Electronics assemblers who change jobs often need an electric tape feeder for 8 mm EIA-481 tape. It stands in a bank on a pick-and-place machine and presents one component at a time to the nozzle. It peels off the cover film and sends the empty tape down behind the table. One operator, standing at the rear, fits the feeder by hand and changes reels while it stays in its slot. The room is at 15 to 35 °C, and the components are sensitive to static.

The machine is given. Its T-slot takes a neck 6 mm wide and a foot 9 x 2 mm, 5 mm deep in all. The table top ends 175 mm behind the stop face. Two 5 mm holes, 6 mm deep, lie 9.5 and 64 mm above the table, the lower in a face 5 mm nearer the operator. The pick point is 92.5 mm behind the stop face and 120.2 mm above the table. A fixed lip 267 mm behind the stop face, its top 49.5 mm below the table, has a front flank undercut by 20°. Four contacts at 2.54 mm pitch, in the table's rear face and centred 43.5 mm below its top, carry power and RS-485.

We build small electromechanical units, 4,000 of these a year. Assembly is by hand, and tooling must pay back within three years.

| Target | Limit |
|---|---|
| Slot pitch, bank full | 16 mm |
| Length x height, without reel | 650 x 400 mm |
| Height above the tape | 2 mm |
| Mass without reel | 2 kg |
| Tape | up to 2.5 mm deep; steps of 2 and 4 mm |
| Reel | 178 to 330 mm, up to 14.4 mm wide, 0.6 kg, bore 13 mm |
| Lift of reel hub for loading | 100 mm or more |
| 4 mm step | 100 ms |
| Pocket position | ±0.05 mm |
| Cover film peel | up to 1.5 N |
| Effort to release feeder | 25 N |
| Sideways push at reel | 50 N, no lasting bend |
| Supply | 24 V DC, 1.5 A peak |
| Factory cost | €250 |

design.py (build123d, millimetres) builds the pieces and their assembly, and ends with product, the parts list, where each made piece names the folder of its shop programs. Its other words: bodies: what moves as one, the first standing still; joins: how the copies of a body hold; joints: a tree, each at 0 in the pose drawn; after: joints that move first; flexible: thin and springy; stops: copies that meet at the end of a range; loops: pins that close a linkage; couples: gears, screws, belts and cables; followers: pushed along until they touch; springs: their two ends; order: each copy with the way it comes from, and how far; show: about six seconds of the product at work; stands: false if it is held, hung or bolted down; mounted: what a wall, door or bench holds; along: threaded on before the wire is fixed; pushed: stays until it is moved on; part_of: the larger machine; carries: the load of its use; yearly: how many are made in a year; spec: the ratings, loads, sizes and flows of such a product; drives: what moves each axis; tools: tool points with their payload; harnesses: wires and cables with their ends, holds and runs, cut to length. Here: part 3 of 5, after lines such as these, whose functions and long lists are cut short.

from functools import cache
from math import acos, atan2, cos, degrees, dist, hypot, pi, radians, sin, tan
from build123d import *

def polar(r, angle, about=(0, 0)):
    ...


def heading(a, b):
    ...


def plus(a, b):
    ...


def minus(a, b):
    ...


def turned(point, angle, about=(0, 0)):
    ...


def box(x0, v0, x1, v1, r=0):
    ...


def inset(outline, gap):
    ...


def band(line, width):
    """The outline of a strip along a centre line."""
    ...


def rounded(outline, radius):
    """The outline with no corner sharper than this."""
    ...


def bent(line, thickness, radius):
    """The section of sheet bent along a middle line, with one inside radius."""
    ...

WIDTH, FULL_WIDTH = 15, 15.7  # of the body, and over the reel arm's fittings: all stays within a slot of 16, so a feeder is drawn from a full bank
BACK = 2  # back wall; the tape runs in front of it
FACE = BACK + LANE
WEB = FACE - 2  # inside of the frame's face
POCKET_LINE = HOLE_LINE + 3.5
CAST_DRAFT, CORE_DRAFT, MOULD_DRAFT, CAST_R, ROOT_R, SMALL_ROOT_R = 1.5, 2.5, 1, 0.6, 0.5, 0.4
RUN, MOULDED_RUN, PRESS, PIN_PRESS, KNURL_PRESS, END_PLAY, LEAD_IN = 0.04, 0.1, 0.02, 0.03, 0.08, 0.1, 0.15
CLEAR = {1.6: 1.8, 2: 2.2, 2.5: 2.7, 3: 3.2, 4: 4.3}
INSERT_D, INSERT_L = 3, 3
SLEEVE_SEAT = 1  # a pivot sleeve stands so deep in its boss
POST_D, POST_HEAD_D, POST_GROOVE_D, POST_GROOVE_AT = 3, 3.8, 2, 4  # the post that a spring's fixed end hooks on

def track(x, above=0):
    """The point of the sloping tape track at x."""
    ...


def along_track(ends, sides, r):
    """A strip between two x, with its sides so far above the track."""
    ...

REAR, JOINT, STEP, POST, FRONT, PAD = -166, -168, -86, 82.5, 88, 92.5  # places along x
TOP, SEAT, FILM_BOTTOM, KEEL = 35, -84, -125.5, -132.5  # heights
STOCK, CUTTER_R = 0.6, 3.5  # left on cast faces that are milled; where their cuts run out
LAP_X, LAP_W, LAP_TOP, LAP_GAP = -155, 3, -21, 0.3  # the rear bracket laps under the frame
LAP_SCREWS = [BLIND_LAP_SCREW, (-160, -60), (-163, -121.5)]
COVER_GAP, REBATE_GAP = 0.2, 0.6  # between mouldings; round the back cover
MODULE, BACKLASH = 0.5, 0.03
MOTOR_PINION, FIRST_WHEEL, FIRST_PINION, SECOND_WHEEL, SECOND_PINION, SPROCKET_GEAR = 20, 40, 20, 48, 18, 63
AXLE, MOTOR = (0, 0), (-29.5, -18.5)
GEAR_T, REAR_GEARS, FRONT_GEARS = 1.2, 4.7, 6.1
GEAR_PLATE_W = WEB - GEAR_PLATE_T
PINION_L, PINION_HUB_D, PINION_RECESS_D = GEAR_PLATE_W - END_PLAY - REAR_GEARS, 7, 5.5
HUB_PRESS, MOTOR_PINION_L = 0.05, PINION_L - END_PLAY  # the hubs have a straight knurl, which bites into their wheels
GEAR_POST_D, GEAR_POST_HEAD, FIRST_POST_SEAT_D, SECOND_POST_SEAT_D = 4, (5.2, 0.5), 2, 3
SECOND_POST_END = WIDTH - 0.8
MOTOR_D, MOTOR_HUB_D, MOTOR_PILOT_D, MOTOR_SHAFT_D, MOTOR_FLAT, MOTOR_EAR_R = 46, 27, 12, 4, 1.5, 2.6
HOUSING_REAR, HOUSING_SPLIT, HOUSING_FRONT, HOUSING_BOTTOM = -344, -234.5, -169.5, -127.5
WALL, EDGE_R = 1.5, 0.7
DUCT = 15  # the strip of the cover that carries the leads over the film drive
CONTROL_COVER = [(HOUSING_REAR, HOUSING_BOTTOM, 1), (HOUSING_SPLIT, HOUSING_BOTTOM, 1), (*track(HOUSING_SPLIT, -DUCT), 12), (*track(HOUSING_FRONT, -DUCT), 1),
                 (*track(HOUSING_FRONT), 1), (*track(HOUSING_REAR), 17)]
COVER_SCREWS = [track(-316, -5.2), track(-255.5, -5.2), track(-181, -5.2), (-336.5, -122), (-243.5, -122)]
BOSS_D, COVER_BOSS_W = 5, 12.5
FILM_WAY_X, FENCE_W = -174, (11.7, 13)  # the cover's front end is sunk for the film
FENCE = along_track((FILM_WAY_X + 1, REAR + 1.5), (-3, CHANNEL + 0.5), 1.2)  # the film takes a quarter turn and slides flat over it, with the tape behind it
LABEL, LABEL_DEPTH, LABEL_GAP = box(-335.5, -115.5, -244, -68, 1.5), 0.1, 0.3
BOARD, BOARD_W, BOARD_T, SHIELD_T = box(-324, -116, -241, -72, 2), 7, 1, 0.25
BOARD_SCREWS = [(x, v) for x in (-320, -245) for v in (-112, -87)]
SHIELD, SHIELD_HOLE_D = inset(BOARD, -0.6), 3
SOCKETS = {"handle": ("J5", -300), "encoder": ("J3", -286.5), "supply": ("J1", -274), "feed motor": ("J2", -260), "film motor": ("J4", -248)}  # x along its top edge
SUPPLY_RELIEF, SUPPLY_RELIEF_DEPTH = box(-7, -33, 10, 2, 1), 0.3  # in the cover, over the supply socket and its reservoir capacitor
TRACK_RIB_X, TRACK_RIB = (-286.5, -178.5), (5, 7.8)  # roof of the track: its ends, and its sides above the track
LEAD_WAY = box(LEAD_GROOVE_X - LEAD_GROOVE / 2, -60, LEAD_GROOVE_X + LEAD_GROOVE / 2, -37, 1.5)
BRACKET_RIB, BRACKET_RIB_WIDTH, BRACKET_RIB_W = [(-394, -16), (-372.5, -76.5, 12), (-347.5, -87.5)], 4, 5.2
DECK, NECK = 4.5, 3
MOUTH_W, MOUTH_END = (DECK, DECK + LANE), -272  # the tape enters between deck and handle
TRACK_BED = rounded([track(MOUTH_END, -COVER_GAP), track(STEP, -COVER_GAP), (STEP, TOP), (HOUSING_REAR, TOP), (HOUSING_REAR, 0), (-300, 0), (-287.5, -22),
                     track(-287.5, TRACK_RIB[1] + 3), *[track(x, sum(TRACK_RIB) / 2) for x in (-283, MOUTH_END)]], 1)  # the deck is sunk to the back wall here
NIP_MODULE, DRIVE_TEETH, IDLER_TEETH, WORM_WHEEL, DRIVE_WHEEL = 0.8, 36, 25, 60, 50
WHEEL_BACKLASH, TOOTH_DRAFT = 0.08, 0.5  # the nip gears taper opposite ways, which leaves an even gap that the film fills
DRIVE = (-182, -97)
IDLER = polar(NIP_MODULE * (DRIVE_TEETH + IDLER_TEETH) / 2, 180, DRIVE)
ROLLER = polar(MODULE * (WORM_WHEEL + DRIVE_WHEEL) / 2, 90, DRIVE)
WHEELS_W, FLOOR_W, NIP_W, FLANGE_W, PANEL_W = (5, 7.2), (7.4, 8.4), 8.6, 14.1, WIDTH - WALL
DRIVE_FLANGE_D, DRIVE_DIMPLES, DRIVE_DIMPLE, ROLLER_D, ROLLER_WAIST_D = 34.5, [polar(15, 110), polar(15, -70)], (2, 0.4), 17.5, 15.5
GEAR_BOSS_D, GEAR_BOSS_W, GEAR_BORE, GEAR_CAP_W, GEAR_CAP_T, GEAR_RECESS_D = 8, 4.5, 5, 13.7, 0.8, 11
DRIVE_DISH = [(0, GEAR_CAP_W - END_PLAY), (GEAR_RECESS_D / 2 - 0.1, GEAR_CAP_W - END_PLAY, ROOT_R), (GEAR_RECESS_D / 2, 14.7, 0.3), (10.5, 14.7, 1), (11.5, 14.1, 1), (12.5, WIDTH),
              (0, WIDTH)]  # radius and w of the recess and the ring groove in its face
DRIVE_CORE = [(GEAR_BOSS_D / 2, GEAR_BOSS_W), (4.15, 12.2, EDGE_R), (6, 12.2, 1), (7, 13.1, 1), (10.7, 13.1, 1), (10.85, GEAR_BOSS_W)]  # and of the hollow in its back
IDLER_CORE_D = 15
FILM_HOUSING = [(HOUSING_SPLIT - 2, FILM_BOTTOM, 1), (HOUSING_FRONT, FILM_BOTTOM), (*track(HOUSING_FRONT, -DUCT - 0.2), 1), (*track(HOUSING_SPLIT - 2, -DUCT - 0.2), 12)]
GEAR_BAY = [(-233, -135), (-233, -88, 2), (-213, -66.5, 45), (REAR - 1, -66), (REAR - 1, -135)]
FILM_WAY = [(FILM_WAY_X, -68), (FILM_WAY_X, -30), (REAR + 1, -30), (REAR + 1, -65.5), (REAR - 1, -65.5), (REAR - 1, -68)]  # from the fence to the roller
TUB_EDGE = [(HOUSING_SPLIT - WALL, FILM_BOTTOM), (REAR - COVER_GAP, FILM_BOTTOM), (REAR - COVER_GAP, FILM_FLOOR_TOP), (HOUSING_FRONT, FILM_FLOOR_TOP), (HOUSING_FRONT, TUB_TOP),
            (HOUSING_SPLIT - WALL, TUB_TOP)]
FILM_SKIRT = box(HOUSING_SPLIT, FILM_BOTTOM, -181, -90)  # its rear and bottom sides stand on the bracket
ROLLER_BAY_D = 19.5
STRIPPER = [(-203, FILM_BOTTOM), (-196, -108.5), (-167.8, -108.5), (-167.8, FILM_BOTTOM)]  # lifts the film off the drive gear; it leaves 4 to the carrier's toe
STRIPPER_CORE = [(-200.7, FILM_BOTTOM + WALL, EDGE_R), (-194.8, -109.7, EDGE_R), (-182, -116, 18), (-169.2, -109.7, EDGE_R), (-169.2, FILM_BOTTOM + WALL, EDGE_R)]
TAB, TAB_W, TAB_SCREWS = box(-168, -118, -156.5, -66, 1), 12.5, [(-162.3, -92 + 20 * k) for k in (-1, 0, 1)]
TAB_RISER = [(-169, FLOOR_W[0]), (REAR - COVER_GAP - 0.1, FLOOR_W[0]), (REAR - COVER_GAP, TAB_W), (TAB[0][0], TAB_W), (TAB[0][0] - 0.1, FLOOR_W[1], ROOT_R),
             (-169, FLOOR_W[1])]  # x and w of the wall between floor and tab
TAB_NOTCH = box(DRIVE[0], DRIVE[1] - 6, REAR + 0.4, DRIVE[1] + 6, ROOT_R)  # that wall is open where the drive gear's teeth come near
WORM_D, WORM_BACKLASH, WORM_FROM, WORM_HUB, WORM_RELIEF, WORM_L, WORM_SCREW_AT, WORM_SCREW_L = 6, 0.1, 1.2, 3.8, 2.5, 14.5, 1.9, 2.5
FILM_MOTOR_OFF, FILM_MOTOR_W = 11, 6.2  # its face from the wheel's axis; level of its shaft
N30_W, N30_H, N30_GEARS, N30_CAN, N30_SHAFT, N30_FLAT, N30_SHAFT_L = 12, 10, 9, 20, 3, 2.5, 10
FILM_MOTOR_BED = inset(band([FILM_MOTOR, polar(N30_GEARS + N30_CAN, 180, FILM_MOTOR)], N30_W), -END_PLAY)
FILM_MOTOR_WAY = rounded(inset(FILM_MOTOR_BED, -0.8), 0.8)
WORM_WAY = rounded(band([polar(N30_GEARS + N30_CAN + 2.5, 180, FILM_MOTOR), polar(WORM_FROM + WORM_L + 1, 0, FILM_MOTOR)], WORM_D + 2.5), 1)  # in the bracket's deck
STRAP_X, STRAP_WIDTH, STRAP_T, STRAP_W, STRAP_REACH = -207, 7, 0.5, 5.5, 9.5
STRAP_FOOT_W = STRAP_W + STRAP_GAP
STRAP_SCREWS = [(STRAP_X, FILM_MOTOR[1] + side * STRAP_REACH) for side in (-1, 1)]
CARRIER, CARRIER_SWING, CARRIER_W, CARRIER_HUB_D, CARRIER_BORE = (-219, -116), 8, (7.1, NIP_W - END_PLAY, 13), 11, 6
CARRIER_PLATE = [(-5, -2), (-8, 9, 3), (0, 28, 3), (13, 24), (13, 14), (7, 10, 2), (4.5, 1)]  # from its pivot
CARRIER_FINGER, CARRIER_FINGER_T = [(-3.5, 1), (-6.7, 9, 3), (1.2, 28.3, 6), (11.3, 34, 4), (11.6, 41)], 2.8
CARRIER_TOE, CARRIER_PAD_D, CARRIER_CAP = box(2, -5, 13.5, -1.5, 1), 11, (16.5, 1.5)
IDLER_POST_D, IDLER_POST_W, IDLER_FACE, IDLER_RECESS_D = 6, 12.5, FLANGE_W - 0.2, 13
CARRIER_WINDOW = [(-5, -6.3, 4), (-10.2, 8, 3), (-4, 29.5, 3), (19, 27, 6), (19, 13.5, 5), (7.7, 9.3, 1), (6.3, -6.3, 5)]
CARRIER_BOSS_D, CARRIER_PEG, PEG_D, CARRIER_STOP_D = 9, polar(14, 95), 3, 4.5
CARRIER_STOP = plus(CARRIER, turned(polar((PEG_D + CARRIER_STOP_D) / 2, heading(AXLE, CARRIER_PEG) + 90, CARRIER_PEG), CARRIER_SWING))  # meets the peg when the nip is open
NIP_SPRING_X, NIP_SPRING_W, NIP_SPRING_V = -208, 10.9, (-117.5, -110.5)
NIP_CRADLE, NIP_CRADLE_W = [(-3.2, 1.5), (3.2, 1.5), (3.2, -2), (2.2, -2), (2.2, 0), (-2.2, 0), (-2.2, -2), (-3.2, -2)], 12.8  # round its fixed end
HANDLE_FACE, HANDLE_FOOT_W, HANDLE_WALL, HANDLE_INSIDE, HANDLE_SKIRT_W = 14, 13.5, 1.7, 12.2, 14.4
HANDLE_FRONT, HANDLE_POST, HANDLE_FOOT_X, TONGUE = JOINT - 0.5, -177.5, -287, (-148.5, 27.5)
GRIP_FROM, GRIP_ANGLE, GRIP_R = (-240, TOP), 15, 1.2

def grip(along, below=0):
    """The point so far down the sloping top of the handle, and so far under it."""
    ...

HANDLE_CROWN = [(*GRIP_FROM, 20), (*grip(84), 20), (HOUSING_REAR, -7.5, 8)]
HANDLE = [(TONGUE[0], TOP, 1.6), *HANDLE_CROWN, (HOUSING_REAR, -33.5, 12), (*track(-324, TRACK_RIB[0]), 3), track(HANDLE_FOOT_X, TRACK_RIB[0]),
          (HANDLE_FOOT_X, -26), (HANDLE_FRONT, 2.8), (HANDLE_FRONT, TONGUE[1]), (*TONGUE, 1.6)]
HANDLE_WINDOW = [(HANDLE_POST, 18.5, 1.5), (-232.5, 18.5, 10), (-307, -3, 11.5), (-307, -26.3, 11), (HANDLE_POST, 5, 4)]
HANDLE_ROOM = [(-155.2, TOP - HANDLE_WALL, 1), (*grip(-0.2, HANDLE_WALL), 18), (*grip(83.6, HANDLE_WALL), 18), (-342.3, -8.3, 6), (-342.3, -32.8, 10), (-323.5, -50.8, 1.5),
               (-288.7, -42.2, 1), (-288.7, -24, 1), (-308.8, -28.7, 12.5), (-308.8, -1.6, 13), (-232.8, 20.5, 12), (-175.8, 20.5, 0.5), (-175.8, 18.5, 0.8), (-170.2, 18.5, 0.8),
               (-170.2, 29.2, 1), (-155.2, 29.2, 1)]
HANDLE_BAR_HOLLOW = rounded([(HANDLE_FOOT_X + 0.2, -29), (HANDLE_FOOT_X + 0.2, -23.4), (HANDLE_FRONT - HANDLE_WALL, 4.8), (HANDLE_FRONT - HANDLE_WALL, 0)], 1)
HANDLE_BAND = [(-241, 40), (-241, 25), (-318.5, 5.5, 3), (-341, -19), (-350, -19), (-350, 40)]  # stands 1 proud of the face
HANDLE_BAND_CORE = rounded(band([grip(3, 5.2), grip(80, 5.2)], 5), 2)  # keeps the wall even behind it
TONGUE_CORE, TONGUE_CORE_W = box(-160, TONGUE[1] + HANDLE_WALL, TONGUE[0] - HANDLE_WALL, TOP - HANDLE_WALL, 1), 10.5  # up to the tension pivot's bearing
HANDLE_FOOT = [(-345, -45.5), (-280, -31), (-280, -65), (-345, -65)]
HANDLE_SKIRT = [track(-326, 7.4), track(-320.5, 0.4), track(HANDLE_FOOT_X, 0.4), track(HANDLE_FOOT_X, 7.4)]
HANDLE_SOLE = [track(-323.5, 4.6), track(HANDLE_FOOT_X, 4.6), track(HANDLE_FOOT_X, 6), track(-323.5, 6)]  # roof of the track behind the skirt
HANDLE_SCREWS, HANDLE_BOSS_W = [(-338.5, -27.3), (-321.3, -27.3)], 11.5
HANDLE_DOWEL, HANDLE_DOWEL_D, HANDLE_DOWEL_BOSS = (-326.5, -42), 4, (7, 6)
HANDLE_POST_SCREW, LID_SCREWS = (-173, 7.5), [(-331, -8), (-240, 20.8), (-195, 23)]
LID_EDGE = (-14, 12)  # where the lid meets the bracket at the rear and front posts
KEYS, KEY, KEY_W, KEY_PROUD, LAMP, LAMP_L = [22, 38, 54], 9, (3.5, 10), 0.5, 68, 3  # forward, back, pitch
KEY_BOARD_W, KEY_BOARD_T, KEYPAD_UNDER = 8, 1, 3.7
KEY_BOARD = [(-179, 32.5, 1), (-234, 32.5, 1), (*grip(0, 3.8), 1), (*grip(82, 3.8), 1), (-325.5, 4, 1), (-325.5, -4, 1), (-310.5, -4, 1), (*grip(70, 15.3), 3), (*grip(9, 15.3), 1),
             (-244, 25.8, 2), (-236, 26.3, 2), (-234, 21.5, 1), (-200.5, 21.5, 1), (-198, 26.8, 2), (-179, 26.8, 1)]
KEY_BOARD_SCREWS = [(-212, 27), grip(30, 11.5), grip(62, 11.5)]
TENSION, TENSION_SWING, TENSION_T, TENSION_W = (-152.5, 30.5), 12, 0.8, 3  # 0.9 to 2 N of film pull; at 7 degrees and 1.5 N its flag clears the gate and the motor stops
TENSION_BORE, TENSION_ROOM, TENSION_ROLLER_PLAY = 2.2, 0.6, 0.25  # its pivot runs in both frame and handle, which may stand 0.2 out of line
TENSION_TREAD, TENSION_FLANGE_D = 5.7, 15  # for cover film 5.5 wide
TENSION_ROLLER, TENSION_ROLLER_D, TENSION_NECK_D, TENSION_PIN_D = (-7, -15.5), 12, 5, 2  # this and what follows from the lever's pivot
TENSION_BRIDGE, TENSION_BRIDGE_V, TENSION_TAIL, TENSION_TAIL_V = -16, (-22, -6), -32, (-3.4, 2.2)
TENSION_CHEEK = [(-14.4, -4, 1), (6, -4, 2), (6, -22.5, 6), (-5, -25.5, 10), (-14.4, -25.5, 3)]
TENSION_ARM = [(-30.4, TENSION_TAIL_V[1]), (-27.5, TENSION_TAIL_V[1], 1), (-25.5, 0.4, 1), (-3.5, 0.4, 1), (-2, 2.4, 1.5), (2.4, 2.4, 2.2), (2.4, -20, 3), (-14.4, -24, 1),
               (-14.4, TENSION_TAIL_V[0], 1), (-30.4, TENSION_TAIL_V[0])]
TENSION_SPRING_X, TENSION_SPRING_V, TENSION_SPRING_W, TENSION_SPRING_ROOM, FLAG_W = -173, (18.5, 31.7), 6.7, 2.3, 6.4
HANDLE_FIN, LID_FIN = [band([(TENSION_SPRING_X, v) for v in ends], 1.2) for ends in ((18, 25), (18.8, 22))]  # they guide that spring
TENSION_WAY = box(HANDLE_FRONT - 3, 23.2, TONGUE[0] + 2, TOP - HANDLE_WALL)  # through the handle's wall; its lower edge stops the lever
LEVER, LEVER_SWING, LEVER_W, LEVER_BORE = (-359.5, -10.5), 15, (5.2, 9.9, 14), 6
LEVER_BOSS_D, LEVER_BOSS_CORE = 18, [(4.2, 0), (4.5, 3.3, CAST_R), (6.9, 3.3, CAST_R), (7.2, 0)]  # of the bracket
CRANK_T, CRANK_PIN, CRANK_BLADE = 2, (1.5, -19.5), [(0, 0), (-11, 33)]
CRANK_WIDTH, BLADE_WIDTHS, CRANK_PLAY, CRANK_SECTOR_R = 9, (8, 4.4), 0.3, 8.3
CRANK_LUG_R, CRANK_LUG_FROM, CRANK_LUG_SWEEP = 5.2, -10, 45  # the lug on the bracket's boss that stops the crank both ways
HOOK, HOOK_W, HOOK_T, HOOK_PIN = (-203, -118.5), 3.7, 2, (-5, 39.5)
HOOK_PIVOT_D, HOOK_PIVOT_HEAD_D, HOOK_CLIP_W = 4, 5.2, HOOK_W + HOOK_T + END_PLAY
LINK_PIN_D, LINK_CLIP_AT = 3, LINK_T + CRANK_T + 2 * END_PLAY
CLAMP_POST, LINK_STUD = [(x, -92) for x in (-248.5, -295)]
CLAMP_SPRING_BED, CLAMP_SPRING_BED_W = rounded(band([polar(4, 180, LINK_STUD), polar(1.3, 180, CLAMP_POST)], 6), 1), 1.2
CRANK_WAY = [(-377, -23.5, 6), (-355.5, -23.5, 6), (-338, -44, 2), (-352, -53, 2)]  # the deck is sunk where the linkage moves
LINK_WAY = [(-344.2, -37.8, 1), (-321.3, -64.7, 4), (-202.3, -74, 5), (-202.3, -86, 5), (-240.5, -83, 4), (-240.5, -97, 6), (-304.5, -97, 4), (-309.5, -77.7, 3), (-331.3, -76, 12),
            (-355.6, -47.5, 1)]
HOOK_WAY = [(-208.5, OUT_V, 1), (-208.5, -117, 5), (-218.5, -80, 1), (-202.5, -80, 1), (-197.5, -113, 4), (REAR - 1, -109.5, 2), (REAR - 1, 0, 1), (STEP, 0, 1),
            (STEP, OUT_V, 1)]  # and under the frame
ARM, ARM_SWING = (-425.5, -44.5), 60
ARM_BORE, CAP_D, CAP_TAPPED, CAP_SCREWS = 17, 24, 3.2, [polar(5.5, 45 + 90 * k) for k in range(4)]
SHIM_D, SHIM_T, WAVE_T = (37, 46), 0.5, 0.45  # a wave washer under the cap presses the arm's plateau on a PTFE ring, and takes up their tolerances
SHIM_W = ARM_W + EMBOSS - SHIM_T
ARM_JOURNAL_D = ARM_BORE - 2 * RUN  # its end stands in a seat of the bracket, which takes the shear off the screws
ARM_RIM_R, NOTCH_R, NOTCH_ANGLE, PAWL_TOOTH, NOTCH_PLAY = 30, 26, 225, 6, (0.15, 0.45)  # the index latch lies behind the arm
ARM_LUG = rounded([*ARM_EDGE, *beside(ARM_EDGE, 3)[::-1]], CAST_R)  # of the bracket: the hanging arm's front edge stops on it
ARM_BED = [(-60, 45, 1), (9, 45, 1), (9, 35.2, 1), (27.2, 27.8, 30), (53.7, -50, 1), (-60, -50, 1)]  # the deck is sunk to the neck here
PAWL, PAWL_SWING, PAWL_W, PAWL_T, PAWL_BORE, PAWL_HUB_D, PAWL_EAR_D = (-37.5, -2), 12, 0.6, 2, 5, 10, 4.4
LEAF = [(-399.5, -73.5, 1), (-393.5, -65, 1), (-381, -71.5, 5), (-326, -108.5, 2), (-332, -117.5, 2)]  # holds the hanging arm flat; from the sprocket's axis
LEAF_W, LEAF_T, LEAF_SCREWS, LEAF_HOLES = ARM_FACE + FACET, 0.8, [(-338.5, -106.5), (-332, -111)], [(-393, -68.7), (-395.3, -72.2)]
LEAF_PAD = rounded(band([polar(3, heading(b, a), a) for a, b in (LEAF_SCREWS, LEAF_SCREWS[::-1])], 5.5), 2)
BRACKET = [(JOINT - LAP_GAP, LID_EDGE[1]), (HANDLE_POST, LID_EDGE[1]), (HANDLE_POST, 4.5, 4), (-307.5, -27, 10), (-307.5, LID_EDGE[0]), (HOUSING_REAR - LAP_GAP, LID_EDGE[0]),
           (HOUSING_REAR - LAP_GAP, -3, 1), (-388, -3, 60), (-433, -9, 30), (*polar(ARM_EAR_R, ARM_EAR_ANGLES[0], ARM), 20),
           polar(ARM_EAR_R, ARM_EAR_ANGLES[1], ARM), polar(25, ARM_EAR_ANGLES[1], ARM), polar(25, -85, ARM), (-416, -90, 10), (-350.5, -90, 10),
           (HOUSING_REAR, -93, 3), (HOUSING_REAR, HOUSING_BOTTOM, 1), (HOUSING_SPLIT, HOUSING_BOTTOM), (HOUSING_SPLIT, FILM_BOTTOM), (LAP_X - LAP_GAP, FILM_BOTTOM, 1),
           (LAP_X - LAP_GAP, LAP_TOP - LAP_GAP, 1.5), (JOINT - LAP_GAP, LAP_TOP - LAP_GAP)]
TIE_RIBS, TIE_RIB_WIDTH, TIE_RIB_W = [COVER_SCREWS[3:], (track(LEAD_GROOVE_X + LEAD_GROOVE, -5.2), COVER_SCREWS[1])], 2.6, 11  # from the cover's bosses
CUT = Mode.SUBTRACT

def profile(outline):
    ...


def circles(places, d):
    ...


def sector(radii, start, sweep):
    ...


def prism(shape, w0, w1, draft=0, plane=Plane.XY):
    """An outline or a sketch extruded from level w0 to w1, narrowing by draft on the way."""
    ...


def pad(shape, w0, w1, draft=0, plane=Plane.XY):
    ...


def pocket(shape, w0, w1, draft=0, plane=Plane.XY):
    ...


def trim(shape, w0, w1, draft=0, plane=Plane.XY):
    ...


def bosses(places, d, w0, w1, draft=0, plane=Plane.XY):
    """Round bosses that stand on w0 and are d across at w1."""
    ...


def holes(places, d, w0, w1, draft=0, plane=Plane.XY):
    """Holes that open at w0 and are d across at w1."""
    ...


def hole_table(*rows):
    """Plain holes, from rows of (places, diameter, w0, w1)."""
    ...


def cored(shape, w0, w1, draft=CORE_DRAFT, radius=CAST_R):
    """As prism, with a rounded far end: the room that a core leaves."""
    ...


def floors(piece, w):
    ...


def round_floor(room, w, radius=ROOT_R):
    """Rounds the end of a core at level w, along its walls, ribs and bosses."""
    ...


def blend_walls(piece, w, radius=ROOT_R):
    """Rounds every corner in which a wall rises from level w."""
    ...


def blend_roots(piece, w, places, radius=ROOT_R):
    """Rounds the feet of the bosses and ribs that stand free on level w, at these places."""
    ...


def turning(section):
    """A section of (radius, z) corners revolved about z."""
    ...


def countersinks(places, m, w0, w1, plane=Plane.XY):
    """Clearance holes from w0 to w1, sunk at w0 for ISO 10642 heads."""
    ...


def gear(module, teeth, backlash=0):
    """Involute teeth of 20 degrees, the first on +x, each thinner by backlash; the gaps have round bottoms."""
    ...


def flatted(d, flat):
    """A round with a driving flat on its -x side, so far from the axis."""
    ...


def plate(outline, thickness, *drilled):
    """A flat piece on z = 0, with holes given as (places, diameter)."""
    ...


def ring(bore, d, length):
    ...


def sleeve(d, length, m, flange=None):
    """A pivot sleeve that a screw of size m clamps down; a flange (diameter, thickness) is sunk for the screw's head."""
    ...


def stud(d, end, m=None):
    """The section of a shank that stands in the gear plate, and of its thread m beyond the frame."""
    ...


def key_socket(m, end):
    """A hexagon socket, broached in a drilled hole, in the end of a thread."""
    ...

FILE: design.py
def pinion(teeth, hub_from, hub_to):
    """A pinion with a knurled hub that its wheel is pressed on, sunk at the back for the head of its post."""
    with BuildPart() as piece:
        bosses([AXLE], PINION_HUB_D + HUB_PRESS, hub_from, hub_to)
        chamfer(piece.edges().sort_by(Axis.Z)[-1 if hub_from else 0], LEAD_IN)
        pad(gear(MODULE, teeth, BACKLASH), *((0, hub_from) if hub_from else (hub_to, PINION_L)))
        holes([AXLE], GEAR_POST_D, 0, PINION_L)
        holes([AXLE], PINION_RECESS_D, 0, GEAR_POST_HEAD[1])
    return piece.part


def make_first_pinion():
    return pinion(FIRST_PINION, 0, GEAR_T)


def make_second_pinion():
    return pinion(SECOND_PINION, FRONT_GEARS - REAR_GEARS, PINION_L)


def make_first_wheel():
    return plate(gear(MODULE, FIRST_WHEEL, BACKLASH), GEAR_T, ([AXLE], PINION_HUB_D))


def make_second_wheel():
    return plate(gear(MODULE, SECOND_WHEEL, BACKLASH), GEAR_T, ([AXLE], PINION_HUB_D))


def make_motor_pinion():
    with BuildPart() as piece:
        pad(gear(MODULE, MOTOR_PINION, BACKLASH), 0, MOTOR_PINION_L)
        pocket(flatted(MOTOR_SHAFT_D - PRESS, MOTOR_FLAT), 0, MOTOR_PINION_L)
    return piece.part


def gear_post(seat_d, end, m=None):
    head, under, r = GEAR_POST_HEAD[0] / 2, REAR_GEARS + GEAR_POST_HEAD[1] - 0.05, (GEAR_POST_D - RUN) / 2
    return turning([(0, REAR_GEARS), (head, REAR_GEARS), (head, under), (r, under), (r, GEAR_PLATE_W), *stud(seat_d, end, m)])


def make_first_post():
    return gear_post(FIRST_POST_SEAT_D + PIN_PRESS, WEB)


def make_second_post():
    with BuildPart() as post:
        add(gear_post(SECOND_POST_SEAT_D - PRESS, SECOND_POST_END, SECOND_POST_SEAT_D))
        key_socket(SECOND_POST_SEAT_D, SECOND_POST_END)
    return post.part


# ---- Rear bracket, control cover and board
def notch(angle, play=(0, 0), about=(0, 0)):
    """The straight tooth of the arm's pawl, or with play its tapered notch; the tooth bears at its tip, so the reel's weight draws it in."""
    side = [(r, PAWL_TOOTH / 2 + gap) for r, gap in zip((NOTCH_R, ARM_RIM_R + 3), play)]
    return [plus(about, turned(p, angle)) for p in (*side, *[(x, -y) for x, y in side[::-1]])]


def track_rib():
    return prism(along_track(TRACK_RIB_X, TRACK_RIB, 0.9), BACK, FACE, CAST_DRAFT)


def track_room():
    """The sunk field of the track, round the rib that roofs it."""
    with BuildPart() as room:
        pad(TRACK_BED, DECK, BACK, CORE_DRAFT)
        add(track_rib(), mode=CUT)
        round_floor(room, BACK)
    return room.part


@cache
def bracket_casting():
    """The rear bracket as it leaves the die, which parts at the front of the back wall."""
    with BuildPart() as bracket:
        pad(BRACKET, 0, NECK)
        pad(BRACKET, NECK, DECK, CAST_DRAFT)
        bosses([ARM], 2 * ARM_RIM_R, 0, NECK)
        bosses([LEVER], LEVER_BOSS_D + 1.6, 0, NECK)
        pad(circles([LEVER], LEVER_BOSS_D + 1.6), NECK, DECK, CAST_DRAFT)
        add([track_room(), Pos(*ARM) * cored(ARM_BED, DECK, NECK), cored(CRANK_WAY, DECK, NECK, 30), cored(HOOK_WAY, DECK, LAP_W),
             *[cored(way, DECK, BACK) for way in (LINK_WAY, LEAD_WAY, WORM_WAY, FILM_MOTOR_WAY)]], mode=CUT)
        add(track_rib())
        pad(rounded(band(BRACKET_RIB, BRACKET_RIB_WIDTH), 1.5), DECK, BRACKET_RIB_W, 10)
        pad(LEAF_PAD, DECK, LEAF_W, CORE_DRAFT)
        for places, d, top in ((COVER_SCREWS, BOSS_D, COVER_BOSS_W), (HANDLE_SCREWS, BOSS_D, HANDLE_BOSS_W), (BOARD_SCREWS, BOSS_D, BOARD_W - SHIELD_T),
                               (STRAP_SCREWS, BOSS_D, STRAP_W), ([CARRIER], CARRIER_BOSS_D, CARRIER_W[0] - END_PLAY), ([ARM], SHIM_D[1], DECK),
                               ([HOOK], GEAR_BOSS_D, HOOK_W - END_PLAY), ([LEVER], LEVER_BOSS_D, LEVER_W[0] - END_PLAY), ([HANDLE_DOWEL], *HANDLE_DOWEL_BOSS),
                               ([CARRIER_STOP], CARRIER_STOP_D - 0.1, CARRIER_W[0] - 0.3)):
            bosses(places, d, BACK, top, CAST_DRAFT)
        pad(Pos(*LEVER) * sector((CRANK_LUG_R, CRANK_SECTOR_R - CRANK_PLAY), CRANK_LUG_FROM, CRANK_LUG_SWEEP), LEVER_W[0] - END_PLAY, LEVER_W[0] + CRANK_T - CRANK_PLAY, CAST_DRAFT)
        for ends in TIE_RIBS:
            pad(rounded(band(ends, TIE_RIB_WIDTH), 1), DECK, TIE_RIB_W, CORE_DRAFT)
        blend_roots(bracket, DECK, [*COVER_SCREWS, *HANDLE_SCREWS, *BOARD_SCREWS[:3], *LEAF_SCREWS, CARRIER, CARRIER_STOP, HANDLE_DOWEL, LEVER, BRACKET_RIB[1], *STRAP_SCREWS])
        blend_roots(bracket, NECK, [ARM, HOOK], SMALL_ROOT_R)
        blend_roots(bracket, BACK, BOARD_SCREWS[3:])
        pad(Pos(*ARM) * profile(ARM_LUG), NECK, DECK, CAST_DRAFT)
        add(cored(circles([ARM], SHIM_D[0] - 2), DECK, NECK), mode=CUT)  # for the arm's dish
        pocket(FILM_MOTOR_BED, BACK, FILM_MOTOR_W - N30_H / 2)
        pocket(CLAMP_SPRING_BED, BACK, CLAMP_SPRING_BED_W)
        add(Pos(*LEVER) * turning(LEVER_BOSS_CORE), mode=CUT)
        holes([LEVER], 2.6, LEVER_W[0], 0, CORE_DRAFT)  # a lead for the drill
        for angle in (NOTCH_ANGLE, NOTCH_ANGLE - ARM_SWING):
            pocket(notch(angle, NOTCH_PLAY, ARM), 0, NECK)
        holes([plus(ARM, turned(PAWL, -ARM_SWING))], PAWL_HUB_D + END_PLAY, 0, NECK)
    return bracket.part


def make_rear_bracket():
    with BuildPart() as bracket:
        add(bracket_casting())
        add(Pos(*ARM, SHIM_W) * ring(SHIM_D[0] - MOULDED_RUN, SHIM_D[1] + 2, SHIM_T), mode=CUT)  # the arm's thrust face
        hole_table(  # seats of the pivot sleeves and pins
            ([DRIVE, ROLLER], GEAR_BORE, GEAR_BOSS_W, GEAR_BOSS_W - SLEEVE_SEAT),
            ([CARRIER], CARRIER_BORE, WIDTH, CARRIER_W[0] - END_PLAY - SLEEVE_SEAT),
            ([LEVER], LEVER_BORE, WIDTH, LEVER_W[0] - END_PLAY - SLEEVE_SEAT),
            ([ARM], ARM_JOURNAL_D + PRESS, NECK, NECK - SLEEVE_SEAT),
            ([HOOK], HOOK_PIVOT_D, 0, WIDTH),
            ([CLAMP_POST], POST_D, 0, WIDTH),
            ([HANDLE_DOWEL], HANDLE_DOWEL_D - PRESS, 0, WIDTH))
        hole_table(  # tapped
            ([*BOARD_SCREWS, *STRAP_SCREWS, *LEAF_SCREWS], 2, 0, WIDTH),
            ([*COVER_SCREWS, *HANDLE_SCREWS], 2.5, WIDTH, BACK + 1.5),
            ([DRIVE, ROLLER], 2.5, 0, WIDTH),
            ([CARRIER], 3, 0, WIDTH),
            ([LEVER], 4, 0, WIDTH))
        countersinks(LAP_SCREWS, 3, 0, LAP_W)
        pocket(circles([HOOK], HOOK_PIVOT_HEAD_D), 0, 1, 45)
        countersinks([plus(ARM, p) for p in CAP_SCREWS], 2, 0, BACK)
        countersinks([HANDLE_POST_SCREW], 2, 0, BACK)
    return bracket.part


def cover_hollow():
    """The inside of the control cover; the film's way narrows the mouth of its duct."""
    with BuildPart() as room:
        pad(inset([(*CONTROL_COVER[0][:2], WALL + 1), (REAR, HOUSING_BOTTOM), track(REAR), CONTROL_COVER[-1]], WALL), DECK, PANEL_W, MOULD_DRAFT)
        pocket(along_track((FILM_WAY_X - WALL, REAR + 1), (-DUCT - 2, 0), 0), PANEL_W, FENCE_W[0] - WALL, MOULD_DRAFT)
        round_floor(room, PANEL_W)
    return room.part


def cover_rooms():
    """What the mould's core forms in the control cover: its hollow, and the way through its wall for the leaf."""
    return [cover_hollow(), *prism(inset(LEAF, -0.5), DECK, LEAF_W + LEAF_T + 0.3, CORE_DRAFT)]


def make_control_cover():
    """A tray over the board; its top wall is the rear half of the tape track."""
    with BuildPart() as cover:
        pad(CONTROL_COVER, DECK, WIDTH, MOULD_DRAFT)
        fillet(cover.faces().sort_by(Axis.Z)[-1].edges(), EDGE_R)
        add(cover_rooms(), mode=CUT)
        add(cored(along_track((FILM_WAY_X, REAR), (-DUCT - 2, 2), 1), WIDTH, FENCE_W[0], MOULD_DRAFT, ROOT_R), mode=CUT)
        add(cored(FENCE, *FENCE_W, MOULD_DRAFT, 1))
        bosses(COVER_SCREWS, BOSS_D - 0.5, PANEL_W, COVER_BOSS_W, 45)  # they follow the countersinks, for an even wall
        blend_roots(cover, PANEL_W, COVER_SCREWS, SMALL_ROOT_R)
        countersinks(COVER_SCREWS, 2.5, WIDTH, COVER_BOSS_W)
        add(cored(LABEL, WIDTH, WIDTH - LABEL_DEPTH, 45, LABEL_DEPTH), mode=CUT)
        add(cored(Pos(SOCKETS["supply"][1], BOARD[2][1]) * profile(SUPPLY_RELIEF), PANEL_W, PANEL_W + SUPPLY_RELIEF_DEPTH, 45, ROOT_R), mode=CUT)
    return cover.part


def make_label():
    return plate(inset(LABEL, LABEL_GAP), LABEL_DEPTH)


def make_control_board():
    return plate(BOARD, BOARD_T, (BOARD_SCREWS, CLEAR[2]))


def make_board_shield():
    return plate(SHIELD, SHIELD_T, (BOARD_SCREWS, SHIELD_HOLE_D))


# ---- Film drive
def gear_bay(wider=0):
    """The plan of the open bay that the film gears lie in."""
    with BuildSketch() as bay:
        add([profile(inset(GEAR_BAY, -wider)), profile(inset(FILM_WAY, -wider)), circles([ROLLER], ROLLER_BAY_D + 2 * wider)])
        fillet(bay.vertices().sort_by_distance(ROLLER)[:2], 1)
    return bay.sketch


def gear_tub():
    """Floor and wall of that bay, blended into the panel's back."""
    under = PANEL_W - WALL
    with BuildPart() as tub:
        pad(box(HOUSING_REAR, 2 * KEEL, STEP, TOP), under, PANEL_W)
        pad(gear_bay(WALL), under, FLOOR_W[0], MOULD_DRAFT)
        blend_walls(tub, under, EDGE_R)
        trim(TUB_EDGE, under, FLOOR_W[0], MOULD_DRAFT)
        pad(FILM_SKIRT, under, DECK, MOULD_DRAFT)
        add(cored(box(HOUSING_SPLIT + WALL, FILM_BOTTOM + WALL, STEP, TOP, 1), BACK, FLOOR_W[0], MOULD_DRAFT, ROOT_R), mode=CUT)
    return tub.part


def make_film_housing():
    floor = FLOOR_W[1]
    with BuildPart() as housing:
        pad(FILM_HOUSING, PANEL_W - WALL, PANEL_W)
        add(gear_tub())
        add(cored(gear_bay(), PANEL_W, floor, MOULD_DRAFT, ROOT_R), mode=CUT)
        pad(STRIPPER, floor, PANEL_W, MOULD_DRAFT)
        fillet(housing.edges().sort_by_distance((*polar(9, heading(*STRIPPER[:2]), STRIPPER[0]), floor))[0], ROOT_R)
        pad(Pos(NIP_SPRING_X, NIP_SPRING_V[1]) * profile(NIP_CRADLE), floor, NIP_CRADLE_W, MOULD_DRAFT / 2)
        blend_roots(housing, floor, [(NIP_SPRING_X, NIP_SPRING_V[1] + WALL / 2)], SMALL_ROOT_R)
        fillet(floors(housing, PANEL_W).edges(), SMALL_ROOT_R)
        add(cored(STRIPPER_CORE, BACK, PANEL_W - WALL, MOULD_DRAFT, SMALL_ROOT_R), mode=CUT)
        pad(TAB_RISER, -TAB[3][1] - WALL, -FILM_BOTTOM, plane=Plane.XZ)
        pad(TAB, FACE, TAB_W)
        blend_walls(housing, FACE, SMALL_ROOT_R)
        holes(TAB_SCREWS, CLEAR[2.5], FACE, TAB_W)
        holes([DRIVE], NIP_MODULE * (DRIVE_TEETH + 3), PANEL_W, FLOOR_W[1], MOULD_DRAFT)
        pocket(TAB_NOTCH, TAB_W, FLOOR_W[0])
        holes([DRIVE], MODULE * (DRIVE_WHEEL + 4), *FLOOR_W)
        holes([ROLLER], GEAR_BOSS_D + 1, *FLOOR_W)
        pocket(Pos(*CARRIER) * profile(CARRIER_WINDOW), FLOOR_W[0] - ROOT_R, FLOOR_W[1] + ROOT_R)
    return housing.part

def helical(teeth, backlash, w0, w1, hand, one_way=False):
    """Teeth that slant at the worm's lead angle, right-handed if hand is 1; at the worm's level the first lies on +x.
    one_way: the idle flank is straight, so that the teeth draw from a blind mould."""
    slant, r, sections = MODULE / WORM_D, MODULE * teeth / 2, []
    for w in (w0, w1):
        relief = one_way * slant * (w1 - w)
        turn = hand * degrees((slant * (w - FILM_MOTOR_W) + relief / 2) / r)
        sections.append(Location((0, 0, w), (0, 0, turn)) * gear(MODULE, teeth, backlash + relief).outer_wire())
    return Solid.make_loft(sections, ruled=True)


def make_drive_gear():
    """Flange, nip teeth and the wheel that drives them, in one moulding."""
    with BuildPart() as wheel:
        bosses([AXLE], DRIVE_FLANGE_D, FLANGE_W, WIDTH)
        fillet(wheel.edges().sort_by(Axis.Z)[-1], SMALL_ROOT_R)
        pad(gear(NIP_MODULE, DRIVE_TEETH), FLANGE_W, NIP_W, TOOTH_DRAFT)
        bosses([AXLE], MODULE * (DRIVE_WHEEL + 2.4), NIP_W, FLOOR_W[0], MOULD_DRAFT)
        add(helical(DRIVE_WHEEL, WHEEL_BACKLASH / 2, WHEELS_W[0], FLOOR_W[0], -1, one_way=True))
        bosses([AXLE], GEAR_BOSS_D + 1, WHEELS_W[0], GEAR_BOSS_W + END_PLAY)
        add([turning(DRIVE_CORE), turning(DRIVE_DISH)], mode=CUT)
        holes(DRIVE_DIMPLES, DRIVE_DIMPLE[0], WIDTH, WIDTH - DRIVE_DIMPLE[1])
        holes([AXLE], GEAR_BORE + MOULDED_RUN, 0, WIDTH)
    return wheel.part


def make_idler_gear():
    top, web = IDLER_FACE, IDLER_POST_W - END_PLAY
    with BuildPart() as wheel:
        pad(gear(NIP_MODULE, IDLER_TEETH), NIP_W, top, TOOTH_DRAFT)
        add(cored(circles([AXLE], IDLER_CORE_D), NIP_W, web - WALL, MOULD_DRAFT, ROOT_R), mode=CUT)
        bosses([AXLE], IDLER_POST_D + 2 * WALL, web - WALL, NIP_W, MOULD_DRAFT)
        blend_roots(wheel, web - WALL, [AXLE])
        add(cored(circles([AXLE], IDLER_RECESS_D), top, web, MOULD_DRAFT, ROOT_R), mode=CUT)
        holes([AXLE], IDLER_POST_D + MOULDED_RUN, 0, WIDTH)
    return wheel.part


def make_worm_wheel():
    with BuildPart() as wheel:
        add(helical(WORM_WHEEL, WHEEL_BACKLASH, *WHEELS_W, 1))
        bosses([AXLE], GEAR_BOSS_D, WHEELS_W[0], GEAR_BOSS_W + END_PLAY, 60)
        bosses([AXLE], GEAR_BOSS_D, WHEELS_W[1], NIP_W - END_PLAY, MOULD_DRAFT)
        blend_roots(wheel, WHEELS_W[1], [AXLE])
        holes([AXLE], GEAR_BORE + MOULDED_RUN, 0, WIDTH)
    return wheel.part


def make_film_roller():
    bore, rim, waist, cap = (GEAR_BORE + MOULDED_RUN) / 2, ROLLER_D / 2, ROLLER_WAIST_D / 2, GEAR_CAP_W - END_PLAY
    return turning([(bore, NIP_W), (waist, NIP_W), (waist, FLANGE_W), (rim, FLANGE_W + 0.2), (rim, WIDTH), (GEAR_RECESS_D / 2 - 1, WIDTH), (GEAR_RECESS_D / 2 - 1, cap), (bore, cap)])


def worm_blank():
    bore, tip, neck, relief, end = N30_SHAFT / 2, WORM_D / 2 + MODULE, WORM_D / 2 - 1.25 * MODULE - 0.05, WORM_FROM + WORM_HUB, WORM_FROM + WORM_L
    return turning([(bore, WORM_FROM), (tip, WORM_FROM), (tip, relief), (neck, relief), (neck, relief + WORM_RELIEF), (tip, relief + WORM_RELIEF), (tip, end), (bore, end)])


def make_worm():
    """One right-hand start; z from the motor's face."""
    lead, tip, root = pi * MODULE, WORM_D / 2 + MODULE, WORM_D / 2 - 1.25 * MODULE
    half = [(lead / 2 + WORM_BACKLASH) / 2 + (r - WORM_D / 2) * tan(radians(20)) for r in (root, tip + 0.1)]
    with BuildPart() as groove:
        with BuildLine() as turn:
            Helix(lead, lead, WORM_D / 2)
        sweep(Plane.XZ * profile([(root, -half[0]), (tip + 0.1, -half[1]), (tip + 0.1, half[1]), (root, half[0])]), turn.line, is_frenet=True)
    with BuildPart() as worm:
        add(worm_blank())
        for k in range(-3, 4):
            add(Pos(0, 0, FILM_MOTOR_OFF + k * lead) * Rot(0, 0, 180) * groove.part, mode=CUT)
        holes([(0, WORM_FROM + WORM_SCREW_AT)], 2, 0, -tip, plane=Plane.XZ)
    return worm.part


def make_motor_strap():
    t, rise = STRAP_T, FILM_MOTOR_W + N30_H / 2 - STRAP_FOOT_W
    side = [(STRAP_REACH + 2.5, t / 2), (N30_W / 2 + t / 2, t / 2), (N30_W / 2 + t / 2, rise + t / 2)]
    with BuildPart() as strap:
        pad(bent([*side, *[(-y, z) for y, z in side[::-1]]], t, t), -STRAP_WIDTH / 2, STRAP_WIDTH / 2, plane=Plane.YZ)
        holes([(0, -STRAP_REACH), (0, STRAP_REACH)], CLEAR[2], 0, t)
    return strap.part


def carrier_casting():
    """The idler carrier as it leaves the die, which parts at the front of its plate."""
    (under, face, top), idler = CARRIER_W, minus(IDLER, CARRIER)
    with BuildPart() as carrier:
        with BuildSketch(mode=Mode.PRIVATE) as lever:
            add([circles([AXLE], CARRIER_HUB_D), profile(rounded(band(CARRIER_FINGER, CARRIER_FINGER_T), 0.8))])
        pad(box(-15, -10, 20, 45), under, face)  # hub and finger are blended into the plate before it is cut to shape
        pad(lever.sketch, face, top, MOULD_DRAFT)
        blend_walls(carrier, face)
        trim(CARRIER_PLATE, under, top)
        pad(lever.sketch, face, top, MOULD_DRAFT)
        bosses([AXLE, idler], CARRIER_PAD_D, under, face)
        bosses([idler], IDLER_POST_D + STOCK, face, IDLER_POST_W, CAST_DRAFT)
        pad(CARRIER_TOE, face, top, 0.5)
        bosses([CARRIER_PEG], PEG_D - 0.1, under, DECK + ROOT_R, MOULD_DRAFT)
        blend_roots(carrier, under, [CARRIER_PEG])
        blend_roots(carrier, face, [idler])
        holes([AXLE], CARRIER_BORE - 2 * STOCK, under, top, CORE_DRAFT)
    return carrier.part


def make_idler_carrier():
    """Carries the idler; its finger opens the nip and its toe takes the spring."""
    idler = minus(IDLER, CARRIER)
    with BuildPart() as carrier:
        add(carrier_casting())
        add(Pos(*idler, CARRIER_W[1]) * ring(IDLER_POST_D - MOULDED_RUN, CARRIER_PAD_D, IDLER_POST_W), mode=CUT)
        holes([AXLE], CARRIER_BORE, 0, WIDTH)
        holes([idler], 3, 0, WIDTH)
        holes([(NIP_SPRING_X - CARRIER[0], NIP_SPRING_W)], 2 - PRESS, 0, 6, plane=Plane.XZ)
    return carrier.part


def make_gear_sleeve():
    return sleeve(GEAR_BORE - RUN, GEAR_CAP_W - GEAR_BOSS_W + SLEEVE_SEAT, 2.5, (GEAR_BOSS_D, GEAR_CAP_T))


def make_carrier_sleeve():
    return sleeve(CARRIER_BORE - RUN, CARRIER_W[2] - CARRIER_W[0] + 2 * END_PLAY + SLEEVE_SEAT, 3, CARRIER_CAP)


# ---- Handle, keypad and tension lever
def key_outline(along, length, play=0, proud=KEY_PROUD):
    half = length / 2 + play
    return [grip(along - half, -proud), grip(along + half, -proud), grip(along + half, HANDLE_WALL + 0.5), grip(along - half, HANDLE_WALL + 0.5)]


KEY_OPENINGS = [*[(along, KEY) for along in KEYS], (LAMP, LAMP_L)]


def handle_band():
    """The raised band along the top of the grip."""
    with BuildPart() as raised:
        add(cored(HANDLE, BACK, WIDTH, MOULD_DRAFT, GRIP_R))
        with BuildPart(mode=Mode.INTERSECT):
            pad(HANDLE_BAND, HANDLE_INSIDE, HANDLE_FACE)
            pad(HANDLE_BAND, HANDLE_FACE, WIDTH, 45)
    return raised.part


def handle_hollow():
    """The room for the key board, round the bosses of board and lid."""
    with BuildPart() as room:
        pad(HANDLE_ROOM, BACK, HANDLE_INSIDE, MOULD_DRAFT)
        holes(LID_SCREWS, 2 * INSERT_D, HANDLE_INSIDE, BACK, MOULD_DRAFT)
        holes(KEY_BOARD_SCREWS, 2 * INSERT_D, HANDLE_INSIDE, KEY_BOARD_W + KEY_BOARD_T, MOULD_DRAFT)
        round_floor(room, HANDLE_INSIDE)
        pad(HANDLE_BAND_CORE, HANDLE_INSIDE, HANDLE_INSIDE + WIDTH - HANDLE_FACE, 45)
    return room.part


def handle_rooms():
    """What the mould's core forms in the handle: its hollows, the step for the bracket's deck, and the ways through its wall for tension lever and keys."""
    post = box(HANDLE_POST + HANDLE_WALL, HANDLE_POST_SCREW[1] + INSERT_D, HANDLE_FRONT - HANDLE_WALL, TENSION_SPRING_V[0] - HANDLE_WALL, 1)
    lever_way = prism(TENSION_WAY, BACK, TENSION_W + TENSION_T + TENSION_ROOM, MOULD_DRAFT)
    step = prism(box(HOUSING_REAR - 1, HOUSING_BOTTOM, HANDLE_FOOT_X + 1, LID_EDGE[0] + COVER_GAP), BACK, DECK, MOULD_DRAFT)
    rooms = [(HANDLE_BAR_HOLLOW, HANDLE_INSIDE), (post, HANDLE_INSIDE), (TONGUE_CORE, TONGUE_CORE_W),
             *[(key_outline(along, length, 0.35, 2), KEY_W[1] + 0.2) for along, length in KEY_OPENINGS]]
    return [handle_hollow(), *lever_way, *step, *[cored(outline, BACK, top, MOULD_DRAFT, ROOT_R) for outline, top in rooms]]


def make_handle():
    inside = HANDLE_INSIDE
    with BuildPart() as handle:
        pad(HANDLE, BACK, HANDLE_FACE, MOULD_DRAFT)
        pocket(inset(HANDLE_WINDOW, -0.2), WIDTH, BACK, MOULD_DRAFT)
        fillet(floors(handle, HANDLE_FACE).edges(), GRIP_R)
        add(handle_band())
        pocket(HANDLE_FOOT, HANDLE_FACE, HANDLE_FOOT_W, 45)
        pad(HANDLE_SKIRT, MOUTH_W[1], HANDLE_SKIRT_W)
        pad(HANDLE_SOLE, MOUTH_W[1], DECK, MOULD_DRAFT)
        add(handle_rooms(), mode=CUT)
        bosses(HANDLE_SCREWS, BOSS_D - 0.5, inside, HANDLE_BOSS_W, 45)
        pad(HANDLE_FIN, inside, TENSION_SPRING_W + TENSION_SPRING_ROOM, MOULD_DRAFT)
        countersinks(HANDLE_SCREWS, 2.5, HANDLE_FACE, HANDLE_BOSS_W)
        holes([HANDLE_DOWEL], HANDLE_DOWEL_D + MOULDED_RUN, inside, WIDTH)
        holes([*LID_SCREWS, HANDLE_POST_SCREW], INSERT_D, BACK, BACK + INSERT_L + 2)
        holes([*LID_SCREWS, HANDLE_POST_SCREW], INSERT_D - 0.4, BACK + INSERT_L + 2, inside, MOULD_DRAFT)
        holes(KEY_BOARD_SCREWS, INSERT_D, KEY_BOARD_W, KEY_BOARD_W + KEY_BOARD_T + INSERT_L + 0.7)
        holes([TENSION], TENSION_BORE, BACK, inside + 0.3)
    return handle.part


def make_handle_lid():
    rear, front = LID_EDGE[0] + COVER_GAP, LID_EDGE[1] + COVER_GAP
    with BuildPart() as lid:
        pad([(HANDLE_FRONT, front), (HANDLE_FRONT, TOP), *HANDLE_CROWN, (HOUSING_REAR, rear), (HANDLE_WINDOW[2][0], rear), *HANDLE_WINDOW[2::-1], (HANDLE_POST, front)], BACK, 0, MOULD_DRAFT)
        fillet(floors(lid, 0).edges(), EDGE_R)
        for along, length in KEY_OPENINGS:
            pad([grip(along + side * length / 2, below) for side, below in ((-1, 0.1), (1, 0.1), (1, HANDLE_WALL), (-1, HANDLE_WALL))], BACK, KEY_W[0] - 0.2)
        pad(LID_FIN, BACK, TENSION_SPRING_W - TENSION_SPRING_ROOM)
        countersinks(LID_SCREWS, 2, 0, BACK)
    return lid.part


def make_keypad():
    """Three keys and the lamp's lens on one silicone strip."""
    ends, under = (KEYS[0] - KEY, LAMP + KEY / 2), HANDLE_WALL + 0.2
    with BuildPart() as keypad:
        pad([grip(ends[0], under), grip(ends[1], under), grip(ends[1], under + 1), grip(ends[0], under + 1)], BACK, HANDLE_INSIDE - ROOT_R)
        for along, length in KEY_OPENINGS:
            pad([(*p, r) for p, r in zip(key_outline(along, length), (0.6, 0.6, 0, 0))], *KEY_W)
        for along in KEYS:  # pips that reach the switches
            pad([grip(along - 1.5, under + 1), grip(along + 1.5, under + 1), grip(along + 1.2, KEYPAD_UNDER), grip(along - 1.2, KEYPAD_UNDER)], KEY_W[0] + 1, KEY_BOARD_W - 0.4)
    return keypad.part


def make_key_board():
    """It lies with its parts toward the lid, so its y is -v."""
    return plate([(x, -v, r) for x, v, r in KEY_BOARD], KEY_BOARD_T, ([(x, -v) for x, v in KEY_BOARD_SCREWS], CLEAR[2]))


def make_tension_lever():
    """A fork for the tension roller; its tail has a tab for the spring and a flag for the light gate."""
    t, back, front = TENSION_T, TENSION_W + TENSION_T / 2, WIDTH - TENSION_T / 2
    bridge, tail, (x, seat) = TENSION_BRIDGE + t / 2, TENSION_TAIL + t / 2, minus((TENSION_SPRING_X, TENSION_SPRING_V[1] + t / 2), TENSION)
    with BuildPart() as lever:
        pad(TENSION_ARM, TENSION_W, TENSION_W + t)
        pad(TENSION_CHEEK, WIDTH - t, WIDTH)
        pad(bent([(bridge + 3, back), (bridge, back), (bridge, front), (bridge + 3, front)], t, t), -TENSION_BRIDGE_V[1], -TENSION_BRIDGE_V[0], plane=Plane.XZ)
        pad(bent([(tail + 3, back), (tail, back), (tail, FLAG_W)], t, t), -TENSION_TAIL_V[1], -TENSION_TAIL_V[0], plane=Plane.XZ)
        pad(bent([(seat - 3, back), (seat, back), (seat, TENSION_SPRING_W + TENSION_SPRING_ROOM)], t, t), x - TENSION_SPRING_ROOM, x + TENSION_SPRING_ROOM, plane=Plane.YZ)
        holes([AXLE, TENSION_ROLLER], TENSION_PIN_D - PRESS, 0, WIDTH)
    return lever.part


def make_tension_roller():
    """Its tread lies between two flanges, in line with the pockets and so with the peeled film."""
    bore, r, rim, neck = (TENSION_PIN_D + MOULDED_RUN) / 2, TENSION_ROLLER_D / 2, TENSION_FLANGE_D / 2, TENSION_NECK_D / 2
    w0, w1 = TENSION_W + TENSION_T + TENSION_ROLLER_PLAY, WIDTH - TENSION_T - TENSION_ROLLER_PLAY
    back, front = POCKET_LINE - TENSION_TREAD / 2, POCKET_LINE + TENSION_TREAD / 2
    return turning([(bore, w0), (rim, w0), (rim, back - 0.1), (r, back), (r, front), (rim, front + 1), (rim, front + 1.8), (neck, front + 1.8), (neck, w1), (bore, w1)])


# ---- Clamp
def crank_outline(play=0):
    with BuildSketch() as crank:
        Circle(CRANK_SECTOR_R + play)
        root, tip = [band(CRANK_BLADE, width) for width in BLADE_WIDTHS]
        add(profile(rounded(inset([root[0], *tip[1:3], root[3]], -play / 4), 2)))
        with Locations(Pos(CRANK_PIN[0] / 2, CRANK_PIN[1] / 2)):
            SlotCenterToCenter(hypot(*CRANK_PIN), CRANK_WIDTH + 2 * play, rotation=heading(AXLE, CRANK_PIN))
    return crank.sketch


def make_clamp_crank():
    """The lever's steel core; the ends of its notch meet a lug of the bracket."""
    with BuildPart() as crank:
        pad(crank_outline(), 0, CRANK_T)
        pocket(sector((CRANK_LUG_R - CRANK_PLAY, CRANK_SECTOR_R + 2), CRANK_LUG_FROM, CRANK_LUG_SWEEP + LEVER_SWING), 0, CRANK_T)
        holes([AXLE], LEVER_BORE, 0, CRANK_T)
        holes([CRANK_PIN], LINK_PIN_D + 0.1, 0, CRANK_T)
    return crank.part
